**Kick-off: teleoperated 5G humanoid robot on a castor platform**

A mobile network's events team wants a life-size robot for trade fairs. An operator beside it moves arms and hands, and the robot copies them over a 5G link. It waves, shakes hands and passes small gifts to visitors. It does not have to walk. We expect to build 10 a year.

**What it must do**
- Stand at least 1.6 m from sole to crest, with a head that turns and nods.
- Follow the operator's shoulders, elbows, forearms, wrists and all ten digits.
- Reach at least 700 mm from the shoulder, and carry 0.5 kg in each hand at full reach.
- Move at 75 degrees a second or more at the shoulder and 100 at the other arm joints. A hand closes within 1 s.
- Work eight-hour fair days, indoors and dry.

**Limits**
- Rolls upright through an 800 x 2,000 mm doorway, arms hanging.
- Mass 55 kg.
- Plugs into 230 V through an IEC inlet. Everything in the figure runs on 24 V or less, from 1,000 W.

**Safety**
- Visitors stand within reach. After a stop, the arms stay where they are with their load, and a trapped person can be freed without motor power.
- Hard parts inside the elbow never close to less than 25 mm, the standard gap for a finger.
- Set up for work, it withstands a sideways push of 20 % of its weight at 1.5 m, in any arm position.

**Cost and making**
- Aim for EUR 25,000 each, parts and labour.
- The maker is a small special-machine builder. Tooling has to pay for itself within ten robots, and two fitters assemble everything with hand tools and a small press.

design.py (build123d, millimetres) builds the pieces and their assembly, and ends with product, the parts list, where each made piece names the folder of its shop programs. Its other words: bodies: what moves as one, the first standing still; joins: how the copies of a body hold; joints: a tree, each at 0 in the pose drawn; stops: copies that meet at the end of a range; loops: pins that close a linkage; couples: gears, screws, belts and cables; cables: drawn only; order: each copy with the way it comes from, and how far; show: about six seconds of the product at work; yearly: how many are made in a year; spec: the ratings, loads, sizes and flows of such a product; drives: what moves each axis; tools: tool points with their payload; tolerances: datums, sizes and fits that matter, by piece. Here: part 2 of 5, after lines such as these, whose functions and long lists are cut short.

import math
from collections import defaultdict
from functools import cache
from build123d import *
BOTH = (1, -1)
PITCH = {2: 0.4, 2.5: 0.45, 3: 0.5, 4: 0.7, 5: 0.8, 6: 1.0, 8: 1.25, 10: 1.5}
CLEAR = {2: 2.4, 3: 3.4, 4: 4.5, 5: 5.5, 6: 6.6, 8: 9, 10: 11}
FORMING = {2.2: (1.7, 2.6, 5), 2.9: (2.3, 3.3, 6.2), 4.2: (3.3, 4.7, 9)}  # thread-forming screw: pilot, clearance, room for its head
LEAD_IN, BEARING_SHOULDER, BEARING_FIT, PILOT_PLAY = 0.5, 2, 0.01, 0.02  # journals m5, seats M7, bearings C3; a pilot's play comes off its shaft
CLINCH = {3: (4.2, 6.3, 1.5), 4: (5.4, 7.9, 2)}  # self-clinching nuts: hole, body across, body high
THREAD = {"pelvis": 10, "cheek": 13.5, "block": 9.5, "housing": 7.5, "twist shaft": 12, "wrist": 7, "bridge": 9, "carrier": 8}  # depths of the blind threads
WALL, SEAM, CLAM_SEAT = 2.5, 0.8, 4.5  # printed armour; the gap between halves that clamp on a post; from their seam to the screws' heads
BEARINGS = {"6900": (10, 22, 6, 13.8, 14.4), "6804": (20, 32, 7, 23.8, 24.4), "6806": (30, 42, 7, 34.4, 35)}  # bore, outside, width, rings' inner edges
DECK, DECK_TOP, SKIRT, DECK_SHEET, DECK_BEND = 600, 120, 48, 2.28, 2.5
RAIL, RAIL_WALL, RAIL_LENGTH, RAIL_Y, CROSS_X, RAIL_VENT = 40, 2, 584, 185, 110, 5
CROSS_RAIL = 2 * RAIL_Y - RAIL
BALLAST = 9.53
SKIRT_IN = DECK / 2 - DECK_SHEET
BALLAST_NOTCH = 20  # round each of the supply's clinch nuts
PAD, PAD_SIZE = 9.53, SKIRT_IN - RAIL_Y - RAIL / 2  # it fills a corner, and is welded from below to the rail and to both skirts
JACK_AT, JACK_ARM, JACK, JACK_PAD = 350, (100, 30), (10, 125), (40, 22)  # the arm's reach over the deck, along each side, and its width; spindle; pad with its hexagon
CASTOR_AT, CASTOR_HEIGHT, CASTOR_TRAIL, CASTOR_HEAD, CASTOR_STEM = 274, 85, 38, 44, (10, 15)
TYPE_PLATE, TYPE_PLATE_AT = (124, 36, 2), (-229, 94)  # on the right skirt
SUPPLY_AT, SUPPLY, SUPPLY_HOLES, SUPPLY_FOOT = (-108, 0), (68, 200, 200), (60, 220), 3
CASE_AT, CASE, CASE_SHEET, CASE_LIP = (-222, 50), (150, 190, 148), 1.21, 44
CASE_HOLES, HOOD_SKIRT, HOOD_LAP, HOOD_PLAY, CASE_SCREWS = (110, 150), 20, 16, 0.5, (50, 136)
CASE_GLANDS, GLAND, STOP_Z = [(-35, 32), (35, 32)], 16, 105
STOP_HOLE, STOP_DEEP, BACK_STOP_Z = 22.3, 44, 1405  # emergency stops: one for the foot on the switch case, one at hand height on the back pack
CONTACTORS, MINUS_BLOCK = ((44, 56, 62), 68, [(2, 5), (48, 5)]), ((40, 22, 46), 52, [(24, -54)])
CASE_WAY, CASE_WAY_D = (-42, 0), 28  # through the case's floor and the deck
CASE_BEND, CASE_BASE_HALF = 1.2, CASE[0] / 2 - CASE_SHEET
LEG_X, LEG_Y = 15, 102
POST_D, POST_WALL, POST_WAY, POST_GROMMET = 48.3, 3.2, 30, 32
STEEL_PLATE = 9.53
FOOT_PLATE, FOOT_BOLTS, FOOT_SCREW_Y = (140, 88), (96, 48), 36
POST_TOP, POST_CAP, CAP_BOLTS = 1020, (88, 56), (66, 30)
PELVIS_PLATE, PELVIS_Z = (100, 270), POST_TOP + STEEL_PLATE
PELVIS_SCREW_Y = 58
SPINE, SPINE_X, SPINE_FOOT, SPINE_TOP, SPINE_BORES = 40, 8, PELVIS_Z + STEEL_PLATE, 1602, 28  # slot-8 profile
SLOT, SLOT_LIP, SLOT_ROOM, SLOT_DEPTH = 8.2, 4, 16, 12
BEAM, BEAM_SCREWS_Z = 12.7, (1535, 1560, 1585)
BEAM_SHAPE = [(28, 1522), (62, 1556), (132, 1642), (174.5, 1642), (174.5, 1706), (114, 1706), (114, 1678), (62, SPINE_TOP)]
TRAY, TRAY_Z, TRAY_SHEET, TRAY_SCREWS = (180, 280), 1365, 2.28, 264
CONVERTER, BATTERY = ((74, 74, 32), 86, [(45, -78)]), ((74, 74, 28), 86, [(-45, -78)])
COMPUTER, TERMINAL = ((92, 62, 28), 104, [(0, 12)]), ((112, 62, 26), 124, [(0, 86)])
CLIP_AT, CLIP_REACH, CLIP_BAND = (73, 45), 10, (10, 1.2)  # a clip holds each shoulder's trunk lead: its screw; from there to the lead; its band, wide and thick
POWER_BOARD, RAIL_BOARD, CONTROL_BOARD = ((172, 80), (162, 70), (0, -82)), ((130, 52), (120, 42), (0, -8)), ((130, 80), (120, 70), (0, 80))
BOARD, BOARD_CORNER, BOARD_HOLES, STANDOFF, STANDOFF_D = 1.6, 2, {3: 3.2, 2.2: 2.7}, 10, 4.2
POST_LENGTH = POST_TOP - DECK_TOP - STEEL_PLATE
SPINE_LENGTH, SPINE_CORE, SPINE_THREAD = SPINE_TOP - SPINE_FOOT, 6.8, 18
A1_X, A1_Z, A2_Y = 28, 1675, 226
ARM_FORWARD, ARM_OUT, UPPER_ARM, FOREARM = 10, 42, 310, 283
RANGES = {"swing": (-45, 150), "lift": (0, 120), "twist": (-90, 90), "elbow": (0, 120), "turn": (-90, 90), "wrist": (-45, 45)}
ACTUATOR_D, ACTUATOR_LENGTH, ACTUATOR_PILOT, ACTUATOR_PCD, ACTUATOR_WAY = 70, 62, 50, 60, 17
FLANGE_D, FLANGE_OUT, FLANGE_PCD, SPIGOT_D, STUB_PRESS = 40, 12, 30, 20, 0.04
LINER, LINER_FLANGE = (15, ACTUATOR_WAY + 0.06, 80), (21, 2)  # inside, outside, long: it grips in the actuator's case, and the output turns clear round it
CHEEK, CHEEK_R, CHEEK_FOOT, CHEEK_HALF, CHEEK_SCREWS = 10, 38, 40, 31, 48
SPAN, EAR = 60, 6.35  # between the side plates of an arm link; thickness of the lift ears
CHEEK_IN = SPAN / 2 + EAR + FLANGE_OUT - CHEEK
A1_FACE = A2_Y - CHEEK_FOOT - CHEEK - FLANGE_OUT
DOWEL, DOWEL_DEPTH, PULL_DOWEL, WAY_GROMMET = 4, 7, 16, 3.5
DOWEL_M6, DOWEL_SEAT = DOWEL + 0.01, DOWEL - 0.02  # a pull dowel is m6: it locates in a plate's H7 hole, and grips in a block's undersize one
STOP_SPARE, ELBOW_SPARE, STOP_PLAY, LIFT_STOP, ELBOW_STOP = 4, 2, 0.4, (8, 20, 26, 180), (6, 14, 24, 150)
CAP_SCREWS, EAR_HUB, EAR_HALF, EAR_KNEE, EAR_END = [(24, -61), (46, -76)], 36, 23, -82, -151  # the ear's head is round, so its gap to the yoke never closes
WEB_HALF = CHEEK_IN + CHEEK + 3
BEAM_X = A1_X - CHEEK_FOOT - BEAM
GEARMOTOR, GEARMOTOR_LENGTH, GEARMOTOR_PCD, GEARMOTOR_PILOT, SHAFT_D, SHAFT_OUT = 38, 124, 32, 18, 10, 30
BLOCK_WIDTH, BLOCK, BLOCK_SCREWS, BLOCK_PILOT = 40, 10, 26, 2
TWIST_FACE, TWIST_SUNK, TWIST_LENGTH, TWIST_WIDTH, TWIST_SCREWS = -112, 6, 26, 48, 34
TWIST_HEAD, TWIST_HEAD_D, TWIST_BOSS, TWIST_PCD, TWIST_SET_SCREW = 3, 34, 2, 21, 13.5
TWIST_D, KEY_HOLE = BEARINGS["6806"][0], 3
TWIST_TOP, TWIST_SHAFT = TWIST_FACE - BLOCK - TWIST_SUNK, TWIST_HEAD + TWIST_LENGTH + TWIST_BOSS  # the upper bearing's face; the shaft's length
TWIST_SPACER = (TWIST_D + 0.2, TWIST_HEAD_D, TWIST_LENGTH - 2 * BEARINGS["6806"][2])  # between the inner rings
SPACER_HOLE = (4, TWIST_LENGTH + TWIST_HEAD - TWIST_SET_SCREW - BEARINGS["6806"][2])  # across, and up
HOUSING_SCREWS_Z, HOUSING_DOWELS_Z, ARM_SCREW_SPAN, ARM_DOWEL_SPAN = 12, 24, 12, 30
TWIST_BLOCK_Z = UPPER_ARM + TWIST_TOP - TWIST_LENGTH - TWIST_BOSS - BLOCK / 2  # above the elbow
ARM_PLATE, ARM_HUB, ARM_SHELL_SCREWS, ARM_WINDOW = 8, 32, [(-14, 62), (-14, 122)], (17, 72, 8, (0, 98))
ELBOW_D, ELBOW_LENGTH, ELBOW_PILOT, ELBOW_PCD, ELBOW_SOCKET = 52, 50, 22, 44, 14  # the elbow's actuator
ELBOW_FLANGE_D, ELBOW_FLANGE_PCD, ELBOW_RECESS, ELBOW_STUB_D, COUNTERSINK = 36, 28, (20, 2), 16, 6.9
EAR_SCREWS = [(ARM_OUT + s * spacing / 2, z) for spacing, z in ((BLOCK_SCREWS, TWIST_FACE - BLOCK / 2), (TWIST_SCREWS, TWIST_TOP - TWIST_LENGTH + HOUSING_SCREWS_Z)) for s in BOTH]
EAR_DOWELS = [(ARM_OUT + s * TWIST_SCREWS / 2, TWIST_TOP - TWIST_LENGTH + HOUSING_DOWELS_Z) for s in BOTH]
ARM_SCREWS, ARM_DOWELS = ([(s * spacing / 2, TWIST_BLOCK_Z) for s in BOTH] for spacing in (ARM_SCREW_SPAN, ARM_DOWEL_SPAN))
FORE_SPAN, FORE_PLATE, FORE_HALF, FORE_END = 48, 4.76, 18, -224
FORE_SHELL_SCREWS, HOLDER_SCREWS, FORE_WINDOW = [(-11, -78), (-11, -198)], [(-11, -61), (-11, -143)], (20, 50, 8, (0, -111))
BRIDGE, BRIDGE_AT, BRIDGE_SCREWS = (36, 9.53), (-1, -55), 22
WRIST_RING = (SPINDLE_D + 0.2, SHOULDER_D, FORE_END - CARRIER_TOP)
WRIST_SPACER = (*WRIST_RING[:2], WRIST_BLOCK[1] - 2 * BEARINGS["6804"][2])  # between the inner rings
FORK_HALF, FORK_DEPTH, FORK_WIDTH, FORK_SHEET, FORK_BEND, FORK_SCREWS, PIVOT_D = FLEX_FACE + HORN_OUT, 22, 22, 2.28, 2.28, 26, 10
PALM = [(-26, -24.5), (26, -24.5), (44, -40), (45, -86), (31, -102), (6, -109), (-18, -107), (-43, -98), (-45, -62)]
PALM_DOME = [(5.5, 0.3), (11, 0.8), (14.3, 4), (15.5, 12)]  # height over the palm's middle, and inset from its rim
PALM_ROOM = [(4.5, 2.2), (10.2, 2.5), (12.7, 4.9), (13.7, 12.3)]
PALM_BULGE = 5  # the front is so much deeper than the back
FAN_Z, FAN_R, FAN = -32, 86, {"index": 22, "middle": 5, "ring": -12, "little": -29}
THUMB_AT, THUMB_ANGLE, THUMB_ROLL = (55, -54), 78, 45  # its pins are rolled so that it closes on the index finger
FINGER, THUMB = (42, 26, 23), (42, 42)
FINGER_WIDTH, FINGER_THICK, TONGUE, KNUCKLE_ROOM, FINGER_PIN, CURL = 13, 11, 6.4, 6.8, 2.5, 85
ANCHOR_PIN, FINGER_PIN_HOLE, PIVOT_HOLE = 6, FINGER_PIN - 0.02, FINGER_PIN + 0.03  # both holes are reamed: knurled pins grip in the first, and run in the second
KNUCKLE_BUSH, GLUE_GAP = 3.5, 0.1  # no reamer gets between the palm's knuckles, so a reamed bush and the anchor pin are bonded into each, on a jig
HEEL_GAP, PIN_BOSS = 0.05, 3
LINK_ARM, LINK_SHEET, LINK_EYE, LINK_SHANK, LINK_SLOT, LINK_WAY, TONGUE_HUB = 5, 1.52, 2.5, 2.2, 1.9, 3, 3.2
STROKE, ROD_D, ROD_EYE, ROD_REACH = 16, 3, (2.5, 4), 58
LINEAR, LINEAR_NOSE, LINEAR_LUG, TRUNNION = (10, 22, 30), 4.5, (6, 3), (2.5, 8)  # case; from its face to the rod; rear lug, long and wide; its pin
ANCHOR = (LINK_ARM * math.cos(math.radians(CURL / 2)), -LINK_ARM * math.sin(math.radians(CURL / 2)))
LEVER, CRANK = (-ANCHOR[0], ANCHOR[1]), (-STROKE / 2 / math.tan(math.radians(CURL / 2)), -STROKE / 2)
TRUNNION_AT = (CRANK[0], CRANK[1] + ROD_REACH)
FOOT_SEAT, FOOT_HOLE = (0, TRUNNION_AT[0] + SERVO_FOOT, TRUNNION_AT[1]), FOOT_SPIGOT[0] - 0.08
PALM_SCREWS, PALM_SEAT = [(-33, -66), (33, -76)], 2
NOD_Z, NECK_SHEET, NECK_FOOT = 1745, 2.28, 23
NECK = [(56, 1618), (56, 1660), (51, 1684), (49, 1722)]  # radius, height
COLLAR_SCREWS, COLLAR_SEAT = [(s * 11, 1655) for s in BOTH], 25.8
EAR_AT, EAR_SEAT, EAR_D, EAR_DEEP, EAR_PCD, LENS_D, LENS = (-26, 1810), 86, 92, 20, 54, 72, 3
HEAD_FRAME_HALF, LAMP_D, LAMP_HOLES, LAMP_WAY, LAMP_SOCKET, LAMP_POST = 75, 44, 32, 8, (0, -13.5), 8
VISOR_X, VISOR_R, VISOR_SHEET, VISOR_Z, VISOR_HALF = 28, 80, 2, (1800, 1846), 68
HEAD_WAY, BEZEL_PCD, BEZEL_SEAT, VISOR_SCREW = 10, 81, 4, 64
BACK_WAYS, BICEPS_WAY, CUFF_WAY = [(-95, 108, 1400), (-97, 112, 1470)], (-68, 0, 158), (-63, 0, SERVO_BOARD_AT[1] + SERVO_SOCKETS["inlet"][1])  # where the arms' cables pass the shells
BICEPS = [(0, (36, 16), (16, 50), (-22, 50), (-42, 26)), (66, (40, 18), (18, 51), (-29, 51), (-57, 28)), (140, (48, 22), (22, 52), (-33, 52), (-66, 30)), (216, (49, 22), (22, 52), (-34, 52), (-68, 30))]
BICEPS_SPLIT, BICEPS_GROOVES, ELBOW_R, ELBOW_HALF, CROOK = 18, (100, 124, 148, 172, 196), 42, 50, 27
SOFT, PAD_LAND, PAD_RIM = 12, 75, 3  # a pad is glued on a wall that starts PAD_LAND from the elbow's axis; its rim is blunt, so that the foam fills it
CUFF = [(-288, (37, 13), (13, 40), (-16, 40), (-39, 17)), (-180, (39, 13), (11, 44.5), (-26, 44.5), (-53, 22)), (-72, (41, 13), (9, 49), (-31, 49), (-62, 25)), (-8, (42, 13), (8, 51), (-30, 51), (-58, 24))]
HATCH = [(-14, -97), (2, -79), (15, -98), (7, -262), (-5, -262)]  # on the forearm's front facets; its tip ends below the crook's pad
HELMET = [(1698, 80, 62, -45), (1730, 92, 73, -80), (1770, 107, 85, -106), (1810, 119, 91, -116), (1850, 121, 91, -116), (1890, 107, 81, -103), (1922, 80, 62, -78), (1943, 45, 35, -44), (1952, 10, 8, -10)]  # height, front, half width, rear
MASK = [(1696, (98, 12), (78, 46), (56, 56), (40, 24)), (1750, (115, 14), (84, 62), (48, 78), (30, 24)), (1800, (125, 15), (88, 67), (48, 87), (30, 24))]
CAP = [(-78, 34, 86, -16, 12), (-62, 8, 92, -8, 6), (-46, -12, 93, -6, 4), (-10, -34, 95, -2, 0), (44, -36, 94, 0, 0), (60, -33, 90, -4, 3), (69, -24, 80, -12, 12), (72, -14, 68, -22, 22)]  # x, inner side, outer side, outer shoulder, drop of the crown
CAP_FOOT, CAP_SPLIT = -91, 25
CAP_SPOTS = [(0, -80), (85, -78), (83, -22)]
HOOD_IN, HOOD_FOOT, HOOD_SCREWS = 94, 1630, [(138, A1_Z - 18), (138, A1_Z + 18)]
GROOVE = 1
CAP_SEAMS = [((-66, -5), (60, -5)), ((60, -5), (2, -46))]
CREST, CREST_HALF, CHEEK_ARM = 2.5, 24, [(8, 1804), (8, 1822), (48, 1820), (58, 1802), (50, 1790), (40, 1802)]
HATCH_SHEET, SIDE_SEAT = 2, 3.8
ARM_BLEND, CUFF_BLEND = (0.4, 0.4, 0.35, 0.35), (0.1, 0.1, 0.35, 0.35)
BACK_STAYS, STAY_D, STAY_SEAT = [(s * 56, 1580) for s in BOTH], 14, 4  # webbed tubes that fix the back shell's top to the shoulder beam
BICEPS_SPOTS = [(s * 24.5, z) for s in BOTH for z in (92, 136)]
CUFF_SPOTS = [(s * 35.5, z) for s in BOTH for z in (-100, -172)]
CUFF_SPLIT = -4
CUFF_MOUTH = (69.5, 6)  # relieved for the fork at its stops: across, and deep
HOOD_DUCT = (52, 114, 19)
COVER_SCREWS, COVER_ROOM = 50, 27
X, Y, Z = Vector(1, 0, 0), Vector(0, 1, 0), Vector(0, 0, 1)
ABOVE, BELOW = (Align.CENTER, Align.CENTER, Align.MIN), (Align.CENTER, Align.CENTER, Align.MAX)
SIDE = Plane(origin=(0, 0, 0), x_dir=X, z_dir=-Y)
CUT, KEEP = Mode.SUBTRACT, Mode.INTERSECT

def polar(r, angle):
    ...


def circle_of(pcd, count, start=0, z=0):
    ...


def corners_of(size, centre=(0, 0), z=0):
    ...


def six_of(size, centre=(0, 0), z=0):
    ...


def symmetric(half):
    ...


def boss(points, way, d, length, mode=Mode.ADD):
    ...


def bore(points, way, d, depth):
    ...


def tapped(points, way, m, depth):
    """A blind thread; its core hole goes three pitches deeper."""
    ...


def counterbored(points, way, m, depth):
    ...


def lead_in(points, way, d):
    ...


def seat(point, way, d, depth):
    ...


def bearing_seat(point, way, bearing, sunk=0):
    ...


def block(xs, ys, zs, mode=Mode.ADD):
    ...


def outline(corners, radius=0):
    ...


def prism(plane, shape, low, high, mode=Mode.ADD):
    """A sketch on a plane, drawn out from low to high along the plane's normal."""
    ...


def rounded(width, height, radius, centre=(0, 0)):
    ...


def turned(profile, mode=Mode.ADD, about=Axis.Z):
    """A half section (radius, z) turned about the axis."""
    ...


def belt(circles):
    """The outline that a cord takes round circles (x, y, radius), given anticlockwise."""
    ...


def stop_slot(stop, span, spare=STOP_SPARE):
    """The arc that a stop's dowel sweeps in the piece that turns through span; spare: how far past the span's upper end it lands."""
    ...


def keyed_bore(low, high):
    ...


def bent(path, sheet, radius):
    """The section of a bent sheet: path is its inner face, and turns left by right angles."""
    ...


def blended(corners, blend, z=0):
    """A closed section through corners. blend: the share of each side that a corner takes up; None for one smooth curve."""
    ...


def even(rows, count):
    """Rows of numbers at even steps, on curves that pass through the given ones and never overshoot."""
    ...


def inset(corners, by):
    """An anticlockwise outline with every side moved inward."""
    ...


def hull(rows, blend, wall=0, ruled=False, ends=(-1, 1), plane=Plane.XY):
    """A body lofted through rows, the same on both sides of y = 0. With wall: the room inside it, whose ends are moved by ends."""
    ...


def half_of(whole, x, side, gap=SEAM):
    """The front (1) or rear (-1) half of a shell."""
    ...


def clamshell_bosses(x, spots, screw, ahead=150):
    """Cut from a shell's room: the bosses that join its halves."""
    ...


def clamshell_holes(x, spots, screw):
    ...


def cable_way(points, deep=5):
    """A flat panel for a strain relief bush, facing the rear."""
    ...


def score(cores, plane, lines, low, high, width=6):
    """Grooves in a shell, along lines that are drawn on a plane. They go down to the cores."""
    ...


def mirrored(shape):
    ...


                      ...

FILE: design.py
# ======== Shoulder covers


def make_left_shoulder_hood():
    def section(wall):
        rear, front, top = BEAM_X - 3 + wall, A1_X + 42 - wall, A1_Z + 42 - wall
        return belt([(rear + 6 - wall, HOOD_FOOT - 30, 6 - wall), (front - 6 + wall, HOOD_FOOT - 30, 6 - wall), (front - 22 + wall, top - 22 + wall, 22 - wall), (rear + 8 - wall, top - 8 + wall, 8 - wall)])

    def duct(wall, end):
        """The cables rise in it to the hollow actuator. Its top slopes, to clear the chin."""
        wide, high, deep = HOOD_DUCT
        with BuildPart() as body:
            prism(SIDE, rounded(wide - 2 * wall, high - 2 * wall, 10 - wall, (A1_X - 12, HOOD_FOOT)), -end, deep - HOOD_IN - wall)
            split(bisect_by=Plane((0, HOOD_IN - deep, A1_Z - 2), z_dir=Z - Y).offset(-wall), keep=Keep.BOTTOM)
        return body.part
    out = A1_FACE + CHEEK
    with BuildPart() as part:
        prism(SIDE, section(0), -out, -HOOD_IN)
        chamfer(part.faces().sort_by(Axis.Y)[0].edges(), 2)
        add(duct(0, HOOD_IN))
        add(duct(WALL, out), mode=CUT)
        prism(SIDE, section(3), -out - 1, -HOOD_IN - WALL, CUT)
        split(bisect_by=Plane.XY.offset(HOOD_FOOT))
        block((BEAM_X, BEAM_X + BEAM + 1), (HOOD_IN - 1, HOOD_IN + 4), (HOOD_FOOT, 1658), CUT)
        bore([(BEAM_X, y, z) for y, z in HOOD_SCREWS], -X, CLEAR[4], 4)
        block((BEAM_X - 4, BEAM_X + 0.5), (A1_FACE - 1, out + 1), (HOOD_FOOT, A1_Z + 32), CUT)  # for the beam's screws
    return part.part


def make_right_shoulder_hood(): return mirrored(make_left_shoulder_hood())


def make_lift_cover():
    """Over the lift actuator, on the actuator's own axes. It swings with the arm, so it shows under a raised shoulder"""
    back = -ACTUATOR_LENGTH - COVER_ROOM
    with BuildPart() as part:
        prism(Plane.XY, rounded(79, 79, 24), back, -0.5)
        chamfer(part.faces().sort_by(Axis.Z)[0].edges(), 5)
        prism(Plane.XY, rounded(74, 74, 21.5), back + 5, 0, CUT)
        prism(Plane.XY, rounded(66, 66, 17.5), back + WALL, 0, CUT)
        spots = [(s * COVER_SCREWS / 2, 0, back) for s in BOTH]
        boss(spots, Z, 10, COVER_ROOM)
        bore(spots, Z, CLEAR[3], COVER_ROOM)
        bore(spots, Z, 6.4, COVER_ROOM - 3)
    return part.part


@cache
def shoulder_cap():
    """About the lift axis, with x from the arm's axis."""
    def body(rows, wall):
        wires = []
        for k, (x, inner, outer, shoulder, drop) in enumerate(rows):
            corners = [(max(inner, -20) + 18, -112), (outer - 3, -112), (outer, -45), (outer - 7, shoulder + 4), (max(34, inner + 22), 50 - drop), (inner, 38 - drop), (inner + 2, -32)]
            x += wall * ((k == 0) - (k == len(rows) - 1))
            wires.append(Plane.YZ * blended(inset(corners, wall) if wall else corners, [0.1, 0.1, 0.3, 0.3, 0.45, 0.45, 0.3], x))
        return Solid.make_loft(wires, True)
    ears = [(s * (SPAN / 2 + EAR), s) for s in BOTH]
    with BuildPart() as room:
        add(body(CAP[:-1], WALL))
        for x, s in ears:
            bore([(x, y, z) for y, z in CAP_SCREWS], X * s, 10, 60)
        clamshell_bosses(CAP_SPLIT, CAP_SPOTS, 2.9)
    with BuildPart() as part:
        add(body(CAP, 0))
        add(room.part, mode=CUT)
        split(bisect_by=Plane.XY.offset(CAP_FOOT))
        score([body(CAP, GROOVE)], SIDE, CAP_SEAMS, -100, -70, 3)
        with BuildSketch(Plane.YZ.offset(-90)):  # room for the yoke through the whole lift
            Circle(53)
            add(outline([(0, 0), polar(200, 12), (0, 200), (-200, 0), polar(200, 228)]))
        extrude(amount=90 + WEB_HALF + 2, mode=CUT)
        clamshell_holes(CAP_SPLIT, CAP_SPOTS, 2.9)
        bore([(ears[1][0], y, z) for y, z in CAP_SCREWS], -X, CLEAR[3], 5)
        bore([(ears[1][0] - 3, y, z) for y, z in CAP_SCREWS], -X, 6.4, 60)
    return part.part


def make_left_cap_front(): return half_of(shoulder_cap(), CAP_SPLIT, 1, 0)
def make_left_cap_rear(): return half_of(shoulder_cap(), CAP_SPLIT, -1, 0)
def make_right_cap_front(): return mirrored(make_left_cap_front())
def make_right_cap_rear(): return mirrored(make_left_cap_rear())


# ======== Arm armour, about the elbow axis


def side_bosses(spots, half):
    for s in BOTH:
        bore([(x, s * half, z) for x, z in spots], Y * s, 10, 30)


def side_holes(spots, half, seat=SIDE_SEAT):
    for s in BOTH:
        bore([(x, s * half, z) for x, z in spots], Y * s, CLEAR[3], seat + 0.2)
        bore([(x, s * (half + seat), z) for x, z in spots], Y * s, 6.4, 30)


def crook_plane(up):
    """The upper arm's (1) or the forearm's (-1) side of the crook: x runs from the elbow's axis, and z faces the other side."""
    along, out = polar(1, up * (90 - CROOK)), polar(1, -up * CROOK)
    return Plane((0, 0, 0), x_dir=(along[0], 0, along[1]), z_dir=(out[0], 0, out[1]))


def crook(up):
    """What hard pieces leave free in front of the elbow, seen from the side."""
    start = Vector(-SOFT / math.cos(math.radians(CROOK)), 0)
    return outline([(start.X, 0), (200, 0), (200, up * 200), tuple(start + Vector(polar(200, up * (90 - CROOK))))[:2]])


def pad_land(up):
    """Cut from a shell's room."""
    prism(crook_plane(up), outline([(PAD_LAND, -60), (200, -60), (200, 60), (PAD_LAND, 60)]), -SOFT - WALL, 0, CUT)


def crook_pad(rows, blend, up, clear):
    """Its glued face lies on z = 0."""
    arm = crook_plane(up).offset(-SOFT).location.inverse()
    with BuildPart() as part:
        block((20, 200), (-60, 60), (PAD_RIM, SOFT))
        with Locations(arm):
            add(hull(rows, blend), mode=KEEP)
            bore([(0, -60, 0)], Y, 2 * clear, 120)
        extrude(part.faces().sort_by(Axis.Z)[0], PAD_RIM, dir=-Z)
    return part.part


def make_upper_arm_pad(): return crook_pad(BICEPS, ARM_BLEND, 1, ELBOW_R + 1)
def make_forearm_pad(): return crook_pad(CUFF, CUFF_BLEND, -1, ELBOW_R + 3)


@cache
def biceps():
    half = SPAN / 2 + ARM_PLATE
    with BuildPart() as room:
        add(hull(BICEPS, ARM_BLEND, WALL, ends=(WALL, 1)))
        side_bosses(ARM_SHELL_SCREWS, half)
        clamshell_bosses(BICEPS_SPLIT, BICEPS_SPOTS, 2.9)
        pad_land(1)
    with BuildPart() as part:
        add(hull(BICEPS, ARM_BLEND))
        add(room.part, mode=CUT)
        prism(SIDE, crook(1), -60, 60, CUT)
        side_holes(ARM_SHELL_SCREWS, half)
        clamshell_holes(BICEPS_SPLIT, BICEPS_SPOTS, 2.9)
        cable_way([BICEPS_WAY])
    return part.part


def make_upper_arm_front():
    with BuildPart() as part:
        add(half_of(biceps(), BICEPS_SPLIT, 1, 0))
        score([hull(BICEPS, ARM_BLEND, GROOVE)], Plane.YZ, [((-36, z), (36, z)) for z in BICEPS_GROOVES], BICEPS_SPLIT + 4, 60)
    return part.part


def make_upper_arm_rear():
    inner = ELBOW_HALF + 2 - WALL
    with BuildPart() as part:
        add(half_of(biceps(), BICEPS_SPLIT, -1, 0))
        with BuildPart(mode=Mode.PRIVATE) as barrel:
            boss([(0, -ELBOW_HALF - 2, 0)], Y, 2 * ELBOW_R, 2 * ELBOW_HALF + 4)
            chamfer(barrel.edges().filter_by(GeomType.CIRCLE), 1.5)
        add(barrel.part)
        bore([(0, -inner + 2.5, 0)], Y, 2 * (ELBOW_R - WALL), 2 * inner - 5)
        prism(SIDE, outline([(-22, -60), (60, -60), (60, 46), (-33, 46), (-33, 18), (-22, 0)]), -inner + 2.5, inner - 2.5, CUT)
        for s in BOTH:
            bore([(0, s * (ELBOW_HALF + 1), 0)], Y * s, 50, 2)
    return part.part


def hatch_plane(s):
    """A front facet of the forearm, with its origin on the facet's middle line, level with the elbow."""
    (z0, a0, b0, *_), (z1, a1, b1, *_) = CUFF[0], CUFF[2]
    low, high = (Vector((a[0] + b[0]) / 2, s * (a[1] + b[1]) / 2, z) for z, a, b in ((z0, a0, b0), (z1, a1, b1)))
    up, across = (high - low).normalized(), Vector(b0[0] - a0[0], s * (b0[1] - a0[1]), 0) * s
    normal = across.cross(up).normalized()
    return Plane(high - up * z1, x_dir=up.cross(normal), z_dir=normal)


def hatch_outline(s, grow=0):
    corners = [(s * u, v) for u, v in (HATCH[::-1] if s > 0 else HATCH)]
    return outline(inset(corners, -grow) if grow else corners, 2)


@cache
def cuff():
    half = FORE_SPAN / 2 + FORE_PLATE
    with BuildPart() as room:
        add(hull(CUFF, CUFF_BLEND, WALL))
        side_bosses(FORE_SHELL_SCREWS, half)
        clamshell_bosses(CUFF_SPLIT, CUFF_SPOTS, 2.9)
        pad_land(-1)
    with BuildPart() as part:
        add(hull(CUFF, CUFF_BLEND))
        add(room.part, mode=CUT)
        prism(SIDE, crook(-1), -60, 60, CUT)
        bore([(0, -60, 0)], Y, 2 * ELBOW_R + 6, 120)
        side_holes(FORE_SHELL_SCREWS, half)
        clamshell_holes(CUFF_SPLIT, CUFF_SPOTS, 2.9)
        cable_way([CUFF_WAY])
        bore([(0, 0, CUFF[0][0])], Z, *CUFF_MOUTH)
    return part.part


def make_forearm_front():
    with BuildPart() as part:
        add(half_of(cuff(), CUFF_SPLIT, 1, 0))
        for s in BOTH:
            prism(hatch_plane(s), hatch_outline(s, 0.4), -1, 4, CUT)
    return part.part


def make_forearm_rear(): return half_of(cuff(), CUFF_SPLIT, -1, 0)


def make_forearm_trim():
    with BuildPart() as part:
        extrude(hatch_outline(1), HATCH_SHEET)
    return part.part


# ======== Head
def skull(wall):
    rows, wires = even([list(r) for r in HELMET], 13), []
    middle, top = EAR_AT[1], HELMET[-1][0]
    for k, (z, front, half, rear) in enumerate(rows):
        shrink = 1 - 1.15 * wall / HELMET[3][2]
        points = [((front + rear) / 2 + shrink * (front - rear) / 2 * math.copysign(abs(c) ** 0.92, c), shrink * half * math.copysign(abs(s) ** 0.92, s)) for c, s in (polar(1, 195 + 30 * j) for j in range(12))]
        wires.append(blended(points, None, z - wall * max(z - middle, 0) / (top - middle) - (k == 0 and bool(wall))))
    return Solid.make_loft(wires)


def visor_band(inner, outer, low, high, half, mode):
    with BuildSketch(Plane((VISOR_X, 0, low)), mode=Mode.PRIVATE) as band:
        Circle(outer)
        Circle(inner, mode=CUT)
        add(outline([(0, 0), polar(300, -half), (400, 0), polar(300, half)]), mode=KEEP)
    extrude(band.sketch, high - low, dir=Z, mode=mode)


def visor_screw(s, out=0):
    """Its place, out from the visor's inner face, and its direction."""
    way = Vector(polar(1, s * VISOR_SCREW))
    return [Vector(VISOR_X, 0, sum(VISOR_Z) / 2) + way * (VISOR_R + out)], way


def make_left_helmet():
    ear, (low, high), blend = (EAR_AT[0], EAR_SEAT, EAR_AT[1]), VISOR_Z, (0.25, 0.3, 0.2, 0.2)
    with BuildPart() as room:
        add(skull(WALL))
        add(hull(MASK, blend, WALL, ends=(-3, -WALL)))
        visor_band(VISOR_R - WALL, 140, low - WALL - 1, high + WALL, VISOR_HALF + 3, CUT)
        bore([(ear[0], HEAD_FRAME_HALF, ear[2])], Y, EAR_D + 4, 30)
        bore(*visor_screw(1, -7), 6.5, 7)
    with BuildPart() as crest:
        add(skull(-CREST))
        block((-150, 150), (-1, CREST_HALF), (high - 2, HELMET[-1][0] + 2 * CREST), KEEP)
    with BuildPart() as part:
        add(skull(0))
        add(crest.part)
        add(hull(MASK, blend))
        prism(SIDE, outline(CHEEK_ARM, 3), -EAR_SEAT - 7, -70)
        boss([ear], -Y, EAR_D - 2, 10)
        add(room.part, mode=CUT)
        split(bisect_by=SIDE.offset(-0.15), keep=Keep.BOTTOM)
        prism(SIDE, outline([(140, 1699), (30, 1710), (-20, 1726), (-130, 1762), (-130, 1680), (140, 1680)]), -100, 5, CUT)
        visor_band(VISOR_R, 150, low - 0.3, high + 0.3, VISOR_HALF + 0.4, CUT)
        visor_band(VISOR_R - 6, VISOR_R + 1, low + 5, high - 5, VISOR_HALF - 8, CUT)
        bore(*visor_screw(1, -5.5), FORMING[2.2][0], 6)
        bore([ear], Y, EAR_D + 0.6, 30)
        bore([(ear[0] + u, EAR_SEAT, ear[2] + v) for u, v, _ in circle_of(EAR_PCD, 2, 90)], -Y, CLEAR[4], 13)
        bore([ear], -Y, HEAD_WAY + 5, 13)
        bore([(ear[0] + s * BEZEL_PCD / 2, EAR_SEAT, ear[2]) for s in BOTH], -Y, FORMING[2.9][0], 13)
        posts = [(ear[0] + s * LAMP_HOLES / 2, EAR_SEAT + LAMP_POST, ear[2]) for s in BOTH]
        boss(posts, -Y, 6, LAMP_POST + 1)
        bore(posts, -Y, FORMING[2.2][0], 7)
    return part.part


def make_right_helmet(): return mirrored(make_left_helmet())


def make_visor():
    with BuildPart() as part:
        visor_band(VISOR_R, VISOR_R + VISOR_SHEET, *VISOR_Z, VISOR_HALF, Mode.ADD)
        for s in BOTH:
            bore(*visor_screw(s, -1), FORMING[2.2][1], VISOR_SHEET + 2)
    return part.part


def make_ear_bezel():
    r, lens = EAR_D / 2, LENS_D / 2 + 0.2
    with BuildPart() as part:
        turned([(lens - 3, 0), (r, 0), (r, EAR_DEEP - 7), (r - 6, EAR_DEEP), (lens, EAR_DEEP), (lens, EAR_DEEP - 2), (lens - 3, EAR_DEEP - 2)])
        bore(circle_of(BEZEL_PCD, 2), Z, FORMING[2.9][1], BEZEL_SEAT)
        bore(circle_of(BEZEL_PCD, 2, z=BEZEL_SEAT), Z, FORMING[2.9][2], EAR_DEEP)
    return part.part


def make_neck_collar():
    """One of two halves."""
    top = NECK[-1][1]
    with BuildPart() as room:
        turned([(0, NECK[0][1] - 1), (NECK[0][0] - WALL, NECK[0][1] - 1), *((r - WALL, z) for r, z in NECK[1:-1]), (NECK[-1][0] - WALL, top + 1), (0, top + 1)])
        side_bosses(COLLAR_SCREWS, FORE_SPAN / 2 + NECK_SHEET)
    with BuildPart() as part:
        turned([(0, NECK[0][1]), *NECK, (0, top)])
        add(room.part, mode=CUT)
        side_holes(COLLAR_SCREWS, FORE_SPAN / 2 + NECK_SHEET, COLLAR_SEAT)
        split(bisect_by=SIDE.offset(-SEAM / 2), keep=Keep.BOTTOM)
    return part.part


# ======== Hand. The left one is drawn: its digits curl toward -y
def knuckle_places(s=1):
    """Each digit's first pin: x along the pin, the digit along -z, the palm side toward -y."""
    fan = {name: Pos(0, 0, FAN_Z) * Rot(0, -angle, 0) * Pos(0, 0, -FAN_R) for name, angle in FAN.items()}
    thumb = Pos(THUMB_AT[0], 0, THUMB_AT[1]) * Rot(0, -THUMB_ANGLE, 0) * Rot(0, 0, -s * THUMB_ROLL)
    return {name: place * Rot(0, 0, 90 - 90 * s) for name, place in {"thumb": thumb, **fan}.items()}


def across(spots, half, z=0): return [(-half, u, v + z) for u, v in spots]

def link_slot(z, reach):
    """Open from the palm side, and all through beyond the pin at z."""
    r = FINGER_THICK
    prism(Plane.YZ, outline([(-r, z + reach), (LINK_WAY, z + reach), (LINK_WAY, z + LINK_WAY), (r, z + LINK_WAY), (r, z - r), (-r, z - r)]), -LINK_SLOT / 2, LINK_SLOT / 2, CUT)


@cache
def tongue(pivot=PIVOT_HOLE, anchor=FINGER_PIN_HOLE):
    """The end that a bone is pinned to. Its neck is set back, to let the lever's pin swing by."""
    root = KNUCKLE_ROOM + 1.5
    with BuildPart() as part:
        with BuildSketch(Plane.YZ):
            Circle(TONGUE_HUB)
            add(belt([(*ANCHOR, PIN_BOSS - 0.2), (FINGER_THICK / 2 - 1, root, 1), (-0.9, root, 1), (-0.9, 0, 1)]))
        extrude(amount=TONGUE / 2, both=True)
        bore(across([(0, 0)], TONGUE / 2), X, pivot, TONGUE)
        bore(across([ANCHOR], TONGUE / 2), X, anchor, TONGUE)
    return part.part


def bone(length, arm, tip=False):
    """Two rails. The link passes behind the near cross bar and in front of the far one. arm: the pin that bends it."""
    half, r, gap = FINGER_WIDTH / 2, FINGER_THICK / 2, TONGUE / 2 + 0.3
    end, bar = -length if tip else KNUCKLE_ROOM - length, KNUCKLE_ROOM + (0 if tip else 2)
    top, bottom = -bar - 3, end + 3.5
    with BuildPart() as part:
        prism(Plane.YZ, belt([(0, 0, r), (0.5 - r, end + 0.5, 0.5), (r - 0.5, end + 0.5, 0.5)]), -half, half)
        if tip:
            prism(SIDE, belt([(0, half - length, half + 0.01), (0, 10, half + 0.01)]), -r - 1, r + 1, KEEP)
        else:
            add(Pos(0, 0, -length) * tongue())
        prism(Plane.YZ, belt([(0, 0, PIN_BOSS), (*arm, PIN_BOSS), (0, 2 * arm[1], PIN_BOSS)]), -half, half)
        block((-half, half), (0, r), (0, KNUCKLE_ROOM - HEEL_GAP))  # heel: it takes a knock on a straight finger off the links and the servo
        block((-gap, gap), (-r, 2 * r), (-bar, KNUCKLE_ROOM), CUT)
        block((-gap, gap), (-3 * r, -r), (2 * arm[1] - PIN_BOSS, KNUCKLE_ROOM), CUT)
        prism(SIDE, rounded(2 * gap, top - bottom, 1.5, (0, (top + bottom) / 2)), -r - 1, r + 1, CUT)
        if not tip:
            block((-LINK_SLOT / 2, LINK_SLOT / 2), (-2, r), (top - 1, 0), CUT)
            link_slot(-length, length + bottom + 1)
        bore(across([(0, 0), arm], half), X, FINGER_PIN_HOLE, FINGER_WIDTH)
    return part.part


def make_first_bone(): return bone(FINGER[0], CRANK)
def make_middle_bone(): return bone(FINGER[1], LEVER)
def make_finger_tip(): return bone(FINGER[2], LEVER, True)
def make_thumb_tip(): return bone(THUMB[1], LEVER, True)


def link_way(length):
    """From anchor to lever, in a straight digit."""
    return Vector(0, LEVER[0] - ANCHOR[0], -length)


def finger_link(length):
    eyes = [(0, 0, 0), (round(link_way(length).length, 2), 0, 0)]
    with BuildPart() as part:
        boss(eyes, Z, 2 * LINK_EYE, LINK_SHEET)
        block((0, eyes[1][0]), (-LINK_SHANK / 2, LINK_SHANK / 2), (0, LINK_SHEET))
        bore(eyes, Z, PIVOT_HOLE, LINK_SHEET)
    return part.part


def make_long_link(): return finger_link(FINGER[0])
def make_short_link(): return finger_link(FINGER[1])
def make_knuckle_bush(): return ring(PIVOT_HOLE, KNUCKLE_BUSH, TONGUE)


def palm_outline(by=0):
    return inset(PALM[::-1], by) if by else PALM[::-1]


CASE_ENDS = (TRUNNION_AT[1] - LINEAR_LUG[0] - LINEAR[2], TRUNNION_AT[1] - LINEAR_LUG[0])
CRADLE_HALF, CRADLE_ENDS = LINEAR[0] / 2 + 2, (CASE_ENDS[0] - 3.5, TRUNNION_AT[1] + 6)


@cache
def cradle():
    """A knuckle, and behind it the walls round its servo, which take the servo's pull."""
    r = FINGER_THICK / 2
    with BuildPart() as part:
        block((-FINGER_WIDTH / 2, FINGER_WIDTH / 2), (-r, r), (KNUCKLE_ROOM, CRADLE_ENDS[0]))
        block((-CRADLE_HALF, CRADLE_HALF), (-r, r), CRADLE_ENDS)
        add(tongue(KNUCKLE_BUSH + GLUE_GAP, FINGER_PIN + GLUE_GAP))
        link_slot(0, KNUCKLE_ROOM)
    return part.part


@cache
def servo_room():
    """For the case as it rocks, its foot, its rod, and the crank of a curled finger."""
    (y, z), (front, rear), half = TRUNNION_AT, CASE_ENDS, LINEAR[0] / 2 + 0.4
    out = -math.hypot(*CRANK)
    with BuildPart() as part:
        prism(Plane.XY, outline(symmetric([(half, out - LINEAR_NOSE + 0.5), (half, y + LINEAR[1] - LINEAR_NOSE + 0.5)]), 3), front - 1.5, rear + 0.6)
        block((-TRUNNION[1] / 2 - 0.4, TRUNNION[1] / 2 + 0.4), (out - 0.5, FOOT_SEAT[1]), (rear, CRADLE_ENDS[1] + 1))
        block((-ROD_EYE[1] / 2 - 0.5, ROD_EYE[1] / 2 + 0.5), (out - ROD_EYE[0] - 0.2, 0.5 - FINGER_THICK / 2), (0, front))
        prism(Plane.YZ, belt([(0.62 * y, -0.62 * CRANK[1], PIN_BOSS + 0.4), (y, -CRANK[1], PIN_BOSS + 0.4), (out - 4, 0, PIN_BOSS + 0.4)]), -CRADLE_HALF - 0.1, CRADLE_HALF + 0.1)
    return part.part


@cache
def make_left_palm():
    r, top = FINGER_THICK / 2, -FORK_DEPTH - FORK_SHEET
    with BuildPart() as part:
        prism(SIDE, Face(blended(palm_outline(), 0.3)), -r, r)
        for s in BOTH:
            prism(SIDE, Face(blended(palm_outline(4), 0.3)), s * 4 - 2.5, s * 4 + 2.5, CUT)
        block((-FORK_HALF + 3, FORK_HALF - 3), (-r, r), (top - 10, top))
        boss([(x, -r, z) for x, z in PALM_SCREWS], Y, 7, 2 * r)
        for shape, mode in ((cradle(), Mode.ADD), (servo_room(), CUT)):
            add([place * shape for place in knuckle_places().values()], mode=mode)
        with Locations(*knuckle_places().values()):
            bore([FOOT_SEAT], Y, FOOT_HOLE, r - FOOT_SEAT[1])
        bore([(x, -r, z) for x, z in PALM_SCREWS], Y, FORMING[2.9][1], 2 * r)
        bore([(s * FORK_SCREWS / 2, 0, top) for s in BOTH], -Z, 4, 7.5)  # for brass inserts
    return part.part


@cache
def palm_cover(side):
    """The back of the hand (1), or its front (-1)."""
    r, knuckles = FINGER_THICK / 2, knuckle_places()

    def dome(rows):
        return Solid.make_loft([SIDE * blended(palm_outline(by), 0.3, -side * y + PALM_BULGE * (side < 0 < k)) for k, (y, by) in enumerate(rows)], True)
    spots = [(x, side * r, z) for x, z in PALM_SCREWS]
    with BuildPart() as room:
        add(dome(PALM_ROOM))
        bore(spots, Y * side, 9, 20)
    with BuildPart() as part:
        add(dome(PALM_DOME))
        add(room.part, mode=CUT)
        if side > 0:
            block((-11, 3), (4, 13.2), (-33, -20), CUT)  # for the servos' leads
            bore(spots, Y, FORMING[2.9][1], 4)
            bore([(x, r + PALM_SEAT, z) for x, z in PALM_SCREWS], Y, FORMING[2.9][2], 20)
        else:
            bore(spots, -Y, FORMING[2.9][0], 7)
        add([place * servo_room() for place in knuckles.values()], mode=CUT)
        with Locations(knuckles["thumb"]):
            block((-CRADLE_HALF - 0.3, CRADLE_HALF + 0.3), (-r - 0.3, r + 0.3), (0, CRADLE_ENDS[1]), CUT)
    return part.part


def make_left_hand_back(): return palm_cover(1)
def make_left_hand_front(): return palm_cover(-1)
def make_right_palm(): return mirrored(make_left_palm())
def make_right_hand_back(): return mirrored(palm_cover(1))
def make_right_hand_front(): return mirrored(palm_cover(-1))


# ======== Platform and frame
def foot_bolts(s, z=0): return corners_of(FOOT_BOLTS, (LEG_X, s * LEG_Y), z)
def case_way(z=0): return (CASE_AT[0] + CASE_WAY[0], CASE_AT[1] + CASE_WAY[1], z)
def box_screws(z=0): return corners_of(SUPPLY_HOLES, SUPPLY_AT, z) + corners_of(CASE_HOLES, CASE_AT, z) + [(x + CASE_AT[0], y + CASE_AT[1], z) for x, y, _ in contactor_screws()]


def make_deck():
    """Its underside at z = 0."""
    inside, drop = SKIRT_IN, DECK_SHEET - SKIRT
    flat, section = inside - DECK_BEND, bent([(inside, drop), (inside, 0), (-inside, 0), (-inside, drop)], DECK_SHEET, DECK_BEND)
    with BuildPart() as part:
        for plane in (SIDE, Plane.YZ):
            prism(plane, section, -flat, flat)
        bore(foot_bolts(1) + foot_bolts(-1), Z, CLEAR[10], DECK_SHEET)
        bore([(LEG_X, s * LEG_Y, 0) for s in BOTH], Z, POST_WAY, DECK_SHEET)
        bore([case_way()], Z, CASE_WAY_D, DECK_SHEET)
        bore(box_screws(), Z, CLINCH[4][0], DECK_SHEET)
    return part.part


def rail(length):
    with BuildPart() as part:
        with BuildSketch(Plane.YZ):
            RectangleRounded(RAIL, RAIL, 2 * RAIL_WALL)
            RectangleRounded(RAIL - 2 * RAIL_WALL, RAIL - 2 * RAIL_WALL, RAIL_WALL, mode=CUT)
        extrude(amount=length / 2, both=True)
        bore([(0, 0, -RAIL / 2)], Z, RAIL_VENT, RAIL_WALL)
    return part.part


def make_side_rail(): return rail(RAIL_LENGTH)
def make_cross_rail(): return rail(CROSS_RAIL)


def make_ballast_plate():
    with BuildPart() as part:
        extrude(rounded(2 * CROSS_X - RAIL, CROSS_RAIL, 12), BALLAST)
        bore(foot_bolts(1) + foot_bolts(-1), Z, 10, BALLAST)
        bore([(LEG_X, s * LEG_Y, 0) for s in BOTH], Z, POST_WAY, BALLAST)
        for x, y, _ in corners_of(SUPPLY_HOLES, SUPPLY_AT)[:2]:
            prism(Plane.XY, belt([(x, y, BALLAST_NOTCH / 2), (-CROSS_X, y, BALLAST_NOTCH / 2)]), 0, BALLAST, CUT)
    return part.part


def make_castor_pad():
    """About the castor's stem."""
    middle = SKIRT_IN - PAD_SIZE / 2 - CASTOR_AT
    with BuildPart() as part:
        extrude(rounded(PAD_SIZE, PAD_SIZE, 5, (middle, middle)), PAD)
        bore([(0, 0, 0)], Z, CASTOR_STEM[0], PAD)
    return part.part


def make_corner_arm():
    """About its foot's spindle; it lies on the deck."""
    reach, width = JACK_ARM
    with BuildPart() as part:
        prism(Plane.XY, belt([(0, 0, width / 2), (-reach, -reach, width / 2)]), 0, STEEL_PLATE)
        bore([(0, 0, 0)], Z, JACK[0], STEEL_PLATE)
    return part.part


def make_type_plate():
    with BuildPart() as part:
        extrude(rounded(*TYPE_PLATE[:2], 2), TYPE_PLATE[2])
    return part.part


def make_foot_plate():
    with BuildPart() as part:
        extrude(rounded(*FOOT_PLATE, 22), STEEL_PLATE)
        bore([(0, 0, 0)], Z, POST_WAY, STEEL_PLATE)
        bore(corners_of(FOOT_BOLTS), Z, CLEAR[10], STEEL_PLATE)
        bore(foot_screws(), Z, 4, STEEL_PLATE)
    return part.part


def make_leg_post():
    with BuildPart() as part:
        Cylinder(POST_D / 2, POST_LENGTH, align=ABOVE)
        Hole(POST_D / 2 - POST_WALL)
    return part.part


def make_post_cap():
    with BuildPart() as part:
        extrude(rounded(*POST_CAP, 8), STEEL_PLATE)
        bore([(0, 0, 0)], Z, POST_WAY, STEEL_PLATE)
        bore(corners_of(CAP_BOLTS), Z, 8, STEEL_PLATE)
    return part.part


def pelvis_threads(s): return [(s * PELVIS_PLATE[0] / 2, t * PELVIS_SCREW_Y, STEEL_PLATE / 2) for t in BOTH]


def make_pelvis_plate():
    with BuildPart() as part:
        extrude(rounded(*PELVIS_PLATE, 12), STEEL_PLATE)
        bore(corners_of((SPINE_BORES, SPINE_BORES), (SPINE_X - LEG_X, 0)), Z, CLEAR[5], STEEL_PLATE)
        for s in BOTH:
            bore([(0, s * LEG_Y, 0)], Z, POST_WAY, STEEL_PLATE)
            bore(corners_of(CAP_BOLTS, (0, s * LEG_Y)), Z, CLEAR[8], STEEL_PLATE)
            tapped(pelvis_threads(s), -X * s, 4, THREAD["pelvis"])
    return part.part


def spine_outline():
    half, lip, room = SPINE / 2, SPINE / 2 - SLOT_LIP, SLOT_ROOM / 2
    upper = [(half - SLOT_DEPTH, 4), (lip - 4.5, room), (lip, room), (lip, SLOT / 2), (half, SLOT / 2), (half, half - 1.5)]
    side = [(x, -y) for x, y in reversed(upper)] + upper
    return [(x * c - y * s, x * s + y * c) for c, s in ((1, 0), (0, 1), (-1, 0), (0, -1)) for x, y in side]


def make_spine():
    with BuildPart() as part:
        extrude(outline(spine_outline()), SPINE_LENGTH)
        bore([(0, 0, 0)], Z, SPINE_CORE, SPINE_LENGTH)
        bore(corners_of((SPINE_BORES, SPINE_BORES)), Z, 5 - PITCH[5], SPINE_LENGTH)
        for z, way in ((0, Z), (SPINE_LENGTH, -Z)):
            bore(corners_of((SPINE_BORES, SPINE_BORES), z=z), way, 5, SPINE_THREAD)
    return part.part


def beam_holes():
    """Across and up from the spine's top."""
    cheeks = [(s * (A1_FACE + CHEEK / 2), A1_Z - SPINE_TOP, 0) for s in BOTH]
    return {"spine": [(0, z - SPINE_TOP, 0) for z in BEAM_SCREWS_Z], "dowel": cheeks, "cheek": [(u, v + t * CHEEK_SCREWS / 2, 0) for u, v, _ in cheeks for t in BOTH],
            "covers": [(s * y, z - SPINE_TOP, 0) for s in BOTH for y, z in HOOD_SCREWS] + [(y, z - SPINE_TOP, 0) for y, z in BACK_STAYS]}


def make_shoulder_beam():
    holes = beam_holes()
    with BuildPart() as part:
        extrude(outline(symmetric([(y, z - SPINE_TOP) for y, z in BEAM_SHAPE]), 4), BEAM)
        for name, d in (("spine", CLEAR[6]), ("cheek", CLEAR[5]), ("dowel", DOWEL), ("covers", 4)):
            bore(holes[name], Z, d, BEAM)
    return part.part


def unit_screws(unit, z=0):
    (width, height, _), spacing, places = unit
    return [(u, v + s * spacing / 2, z) if width <= height else (u + s * spacing / 2, v, z) for u, v in places for s in BOTH]


def clip_screws(z=0): return [(s * CLIP_AT[0], CLIP_AT[1], z) for s in BOTH]


def tray(units, boards, clips=()):
    with BuildPart() as part:
        extrude(rounded(*TRAY, 8), TRAY_SHEET)
        bore([(0, s * TRAY_SCREWS / 2, 0) for s in BOTH], Z, CLEAR[6], TRAY_SHEET)
        bore([*clips, *(p for unit in units for p in unit_screws(unit))], Z, CLINCH[3][0], TRAY_SHEET)
        for _, holes, centre in boards:
            bore(six_of(holes, centre), Z, STANDOFF_D, TRAY_SHEET)
    return part.part


def make_front_tray(): return tray([CONVERTER, BATTERY, COMPUTER, TERMINAL], [])
def make_rear_tray(): return tray([], [POWER_BOARD, RAIL_BOARD, CONTROL_BOARD], clip_screws())


def case_screws(y): return [(s * CASE_SCREWS[0], y, CASE_SCREWS[1]) for s in BOTH]
def contactor_screws(z=0): return unit_screws(CONTACTORS, z) + unit_screws(MINUS_BLOCK, z)


def make_case_base():
    """Floor, both ends, and two lips that the hood laps over."""
    t, end, lip, top = CASE_SHEET, CASE[1] / 2 - CASE_SHEET, CASE_BASE_HALF - CASE_SHEET, CASE[2] - CASE_SHEET - 1.5
    with BuildPart() as part:
        prism(Plane.YZ, bent([(-end, top), (-end, t), (end, t), (end, top)], t, CASE_BEND), CASE_BEND - lip, lip - CASE_BEND)
        prism(SIDE, bent([(-lip, CASE_LIP), (-lip, t), (lip, t), (lip, CASE_LIP)], t, CASE_BEND), CASE_BEND - end, end - CASE_BEND)
        bore(corners_of(CASE_HOLES), Z, CLEAR[4], t)
        bore([(*CASE_WAY, 0)], Z, CASE_WAY_D, t)
        bore(contactor_screws(), Z, CLEAR[4], t)
        bore([(x, -end, z) for x, z in CASE_GLANDS], -Y, GLAND + 0.2, t)
        bore([(0, end, STOP_Z)], Y, STOP_HOLE, t)
        for s in BOTH:
            bore(case_screws(s * end), Y * s, CLINCH[3][0], t)
    return part.part


def make_case_hood():
    """Its screws are in the ends, clear of the supply."""
    half, end, top = CASE_BASE_HALF + HOOD_PLAY, CASE[1] / 2, CASE[2] - CASE_SHEET
    with BuildPart() as part:
        for plane, across, along, edge in ((SIDE, half, end, CASE_LIP - HOOD_LAP), (Plane.YZ, end, half, CASE[2] - HOOD_SKIRT)):
            prism(plane, bent([(across, edge), (across, top), (-across, top), (-across, edge)], CASE_SHEET, CASE_BEND), CASE_BEND - along, along - CASE_BEND)
        bore(case_screws(-CASE[1]), Y, CLEAR[3], 2 * CASE[1])
    return part.part


# ======== Shoulder
def cheek_threads(): return [(s * CHEEK_SCREWS / 2, -CHEEK_FOOT, CHEEK / 2) for s in BOTH]


def cheek_foot():
    tapped(cheek_threads(), Y, 5, THREAD["cheek"])
    bore([(0, -CHEEK_FOOT, CHEEK / 2)], Y, DOWEL, DOWEL_DEPTH)


def cheek_outline(r):
    return belt([(0, 0, r), (1 - CHEEK_HALF, 1 - CHEEK_FOOT, 1), (CHEEK_HALF - 1, 1 - CHEEK_FOOT, 1)])


def make_actuator_plate():
    with BuildPart() as part:
        extrude(cheek_outline(CHEEK_R), CHEEK, dir=Z)
        seat((0, 0, 0), Z, ACTUATOR_PILOT, CHEEK)
        counterbored(circle_of(ACTUATOR_PCD, 6, z=CHEEK), -Z, 4, CHEEK)
        cheek_foot()
    return part.part


def make_bearing_cheek():
    with BuildPart() as part:
        extrude(cheek_outline(CHEEK_HALF + 1), CHEEK, dir=Z)
        bearing_seat((0, 0, CHEEK), -Z, "6900")
        bore([(0, -LIFT_STOP[2], 0)], Z, LIFT_STOP[0], CHEEK)
        cheek_foot()
    return part.part


def web_holes(z=0):
    cheeks = [(s * (CHEEK_IN + CHEEK / 2), 0, z) for s in BOTH]
    return {"dowel": cheeks, "cheek": [(x, t * CHEEK_SCREWS / 2, z) for x, *_ in cheeks for t in BOTH],
            "flange": [(x - ARM_FORWARD, y, z) for x, y, _ in circle_of(FLANGE_PCD, 8, 22.5)]}


def make_yoke_web():
    with BuildPart() as part:
        extrude(rounded(2 * WEB_HALF, 2 * CHEEK_HALF, 3), CHEEK)
        seat((-ARM_FORWARD, 0, 0), Z, SPIGOT_D, CHEEK)
        counterbored(web_holes(CHEEK)["flange"], -Z, 4, CHEEK)
        counterbored(web_holes()["cheek"], Z, 5, CHEEK)
        bore(web_holes()["dowel"], Z, DOWEL, CHEEK)
    return part.part


def make_lift_ear():
    with BuildPart() as part:
        with BuildSketch():
            add(belt([(0, 0, EAR_HUB), (ARM_OUT, EAR_KNEE, EAR_HALF)]))
            add(belt([(ARM_OUT, EAR_KNEE, EAR_HALF), (ARM_OUT - EAR_HALF + 6, EAR_END + 6, 6), (ARM_OUT + EAR_HALF - 6, EAR_END + 6, 6)]))
            add(stop_slot(LIFT_STOP, RANGES["lift"]), mode=CUT)
        extrude(amount=EAR)
        bore([(0, 0, 0)], Z, SPIGOT_D, EAR)
        bore(circle_of(FLANGE_PCD, 8, 22.5) + [(y, z, 0) for y, z in EAR_SCREWS], Z, CLEAR[4], EAR)
        bore([(y, z, 0) for y, z in EAR_DOWELS], Z, DOWEL, EAR)
        bore([(y, z, 0) for y, z in CAP_SCREWS], Z, 3, EAR)
    return part.part


def make_lift_stub():
    """Pressed into the front ear; its journal carries the yoke's bearing."""
    bore_d, _, width, *_ = BEARINGS["6900"]
    r, journal, gap, c = (SPIGOT_D + STUB_PRESS) / 2, (bore_d + BEARING_FIT) / 2, CHEEK_IN - SPAN / 2 - EAR, LEAD_IN
    with BuildPart() as part:
        turned([(0, -EAR), (r - c, -EAR), (r, c - EAR), (r, 0), (r + 2, 0), (r + 2, 1.2), (6.5, 1.2), (6.5, gap), (journal, gap), (journal, gap + width + 1 - c), (journal - c, gap + width + 1), (0, gap + width + 1)])
    return part.part


def make_cable_liner():
    """One smooth bore through a shoulder actuator. Its flange lies on z = 0."""
    (inside, outside, length), (flange, thick), c = LINER, LINER_FLANGE, LEAD_IN
    with BuildPart() as part:
        turned([(inside / 2, -length), (outside / 2 - c, -length), (outside / 2, c - length), (outside / 2, 0), (flange / 2, 0), (flange / 2, thick), (inside / 2 + thick, thick), (inside / 2, 0)])
    return part.part


# ======== Upper arm
def side_screws(span, spacing, z): return [(span / 2, t * spacing / 2, z) for t in BOTH]


def side_threads(span, spacing, z, m, depth):
    for s in BOTH:
        tapped(side_screws(s * span, spacing, z), -X * s, m, depth)


def side_dowels(spacing, z, wall):
    for s in BOTH:
        bore(side_screws(s * SPAN, spacing, z), -X * s, DOWEL_SEAT, PULL_DOWEL - wall + 1)


def make_motor_block():
    """Its pilot enters the twist housing's bore, and lines the motor up with the shaft."""
    with BuildPart() as part:
        extrude(rounded(SPAN, TWIST_WIDTH, 2), BLOCK)
        boss([(0, 0, BLOCK)], Z, BEARINGS["6806"][1] - BEARING_FIT - PILOT_PLAY, BLOCK_PILOT)
        seat((0, 0, 0), Z, GEARMOTOR_PILOT, BLOCK + BLOCK_PILOT)
        counterbored(circle_of(GEARMOTOR_PCD, 4, 45, BLOCK + BLOCK_PILOT), -Z, 4, BLOCK + BLOCK_PILOT)
        side_threads(SPAN, BLOCK_SCREWS, BLOCK / 2, 4, THREAD["block"])
    return part.part


def bearing_seats(bearing, length):
    bearing_seat((0, 0, 0), Z, bearing)
    bearing_seat((0, 0, length), -Z, bearing)


def make_twist_housing():
    with BuildPart() as part:
        extrude(rounded(SPAN, TWIST_WIDTH, 2), TWIST_LENGTH + TWIST_SUNK)
        bearing_seat((0, 0, 0), Z, "6806")
        bearing_seat((0, 0, TWIST_LENGTH + TWIST_SUNK), -Z, "6806", TWIST_SUNK)
        bore([(0, 0, TWIST_LENGTH + TWIST_HEAD - TWIST_SET_SCREW)], -Y, KEY_HOLE, TWIST_WIDTH / 2)  # for the set screw's key
        side_threads(SPAN, TWIST_SCREWS, HOUSING_SCREWS_Z, 4, THREAD["housing"])
        side_dowels(TWIST_SCREWS, HOUSING_DOWELS_Z, EAR)
    return part.part


def make_twist_shaft():
    r, pilot, head, c, step = (TWIST_D + BEARING_FIT) / 2, (TWIST_D - PILOT_PLAY) / 2, TWIST_HEAD_D / 2, LEAD_IN, TWIST_SHAFT - TWIST_BOSS
    with BuildPart() as part:
        turned([(0, 0), (head - c, 0), (head, c), (head, TWIST_HEAD), (r, TWIST_HEAD), (r, step - c), (pilot, step), (pilot, TWIST_SHAFT - c), (pilot - c, TWIST_SHAFT), (0, TWIST_SHAFT)])
        keyed_bore(0, TWIST_SHAFT)
        lead_in([(0, 0, 0)], Z, SHAFT_D)
        tapped(circle_of(TWIST_PCD, 4, 45, TWIST_SHAFT), -Z, 4, THREAD["twist shaft"])
        bore([(0, 0, TWIST_SET_SCREW)], Y, 4, r)
    return part.part


def make_twist_block():
    with BuildPart() as part:
        extrude(rounded(SPAN, BLOCK_WIDTH, 2), BLOCK)
        boss([(0, 0, BLOCK)], Z, TWIST_HEAD_D, TWIST_BOSS)
        seat((0, 0, BLOCK + TWIST_BOSS), -Z, TWIST_D, TWIST_BOSS)
        bore(circle_of(TWIST_PCD, 4, 45), Z, CLEAR[4], BLOCK)
        side_threads(SPAN, ARM_SCREW_SPAN, BLOCK / 2, 4, THREAD["block"])
        side_dowels(ARM_DOWEL_SPAN, BLOCK / 2, ARM_PLATE)
    return part.part


def crook_edge(x):
    """How far from the elbow an edge of a side plate leaves the crook."""
    return (SOFT + polar(x, CROOK)[0]) / math.sin(math.radians(CROOK))


def headed(half, end, radius, front=1):
    """An arm's side plate with a round head on the elbow's axis. Its front edge is set back from the crook."""
    up, waist = math.copysign(1, end), -half / 2
    corners = [(front * x, z) for x, z in ((-half, 0), (waist, up * crook_edge(waist)), (half, up * crook_edge(half)), (half, end), (-half, end))]
    with BuildSketch() as sketch:
        add(outline(corners, radius))
        Circle(ARM_HUB)
        fillet([v for v in sketch.vertices() if abs(Vector(v).length - ARM_HUB) < 1e-6 and abs(v.Y) > 1], 8)
    return sketch.sketch


def upper_arm_blank(front):
    """Its inner face on top."""
    extrude(headed(BLOCK_WIDTH / 2, TWIST_BLOCK_Z + BLOCK / 2 + 1, 4, front), ARM_PLATE, dir=Z)
    prism(Plane.XY, rounded(*ARM_WINDOW), 0, ARM_PLATE, CUT)
    bore([(x, z, 0) for x, z in ARM_SCREWS], Z, CLEAR[4], ARM_PLATE)
    bore([(x, z, 0) for x, z in ARM_DOWELS], Z, DOWEL, ARM_PLATE)
    bore([(front * x, z, 0) for x, z in ARM_SHELL_SCREWS], Z, 3, ARM_PLATE)


def elbow_stop_at(z): return (*polar(ELBOW_STOP[2], 180 - ELBOW_STOP[3]), z)


def make_upper_arm_plate():
    with BuildPart() as part:
        upper_arm_blank(-1)
        bearing_seat((0, 0, ARM_PLATE), -Z, "6900")
        bore([elbow_stop_at(0)], Z, ELBOW_STOP[0], ARM_PLATE)
    return part.part


def make_elbow_motor_plate():
    with BuildPart() as part:
        upper_arm_blank(1)
        seat((0, 0, ARM_PLATE), -Z, ELBOW_PILOT, ARM_PLATE)
        counterbored(circle_of(ELBOW_PCD, 6), Z, 3, ARM_PLATE)
    return part.part


def make_elbow_stub():
    """Pressed into the drive plate. Its head centres the actuator's flange, and its journal runs in the upper arm's bearing."""
    bore_d, _, width, *_ = BEARINGS["6900"]
    head, r, journal, c = (ELBOW_RECESS[0] - PILOT_PLAY) / 2, (ELBOW_STUB_D + STUB_PRESS) / 2, (bore_d + BEARING_FIT) / 2, LEAD_IN
    shoulder, foot = (SPAN - FORE_SPAN) / 2, -ELBOW_RECESS[1]
    with BuildPart() as part:
        turned([(0, foot), (head - c, foot), (head, foot + c), (head, 0), (r, 0), (r, FORE_PLATE - c), (r - c, FORE_PLATE), (6.5, FORE_PLATE), (6.5, shoulder),
                (journal, shoulder), (journal, shoulder + width + 1 - c), (journal - c, shoulder + width + 1), (0, shoulder + width + 1)])
    return part.part


def ring(inside, outside, length):
    with BuildPart() as part:
        Cylinder(outside / 2, length, align=ABOVE)
        Hole(inside / 2)
    return part.part


def make_wrist_ring(): return ring(*WRIST_RING)
def make_wrist_spacer(): return ring(*WRIST_SPACER)

def make_twist_spacer():
    with BuildPart() as part:
        add(ring(*TWIST_SPACER))
        bore([(0, 0, SPACER_HOLE[1])], -Y, SPACER_HOLE[0], TWIST_HEAD_D)  # for the set screw's key
    return part.part


# ======== Forearm, and the turn-and-flex unit


def bridge_screws(y=0): return [(BRIDGE_AT[0], y, BRIDGE_AT[1] + s * BRIDGE_SCREWS / 2) for s in BOTH]
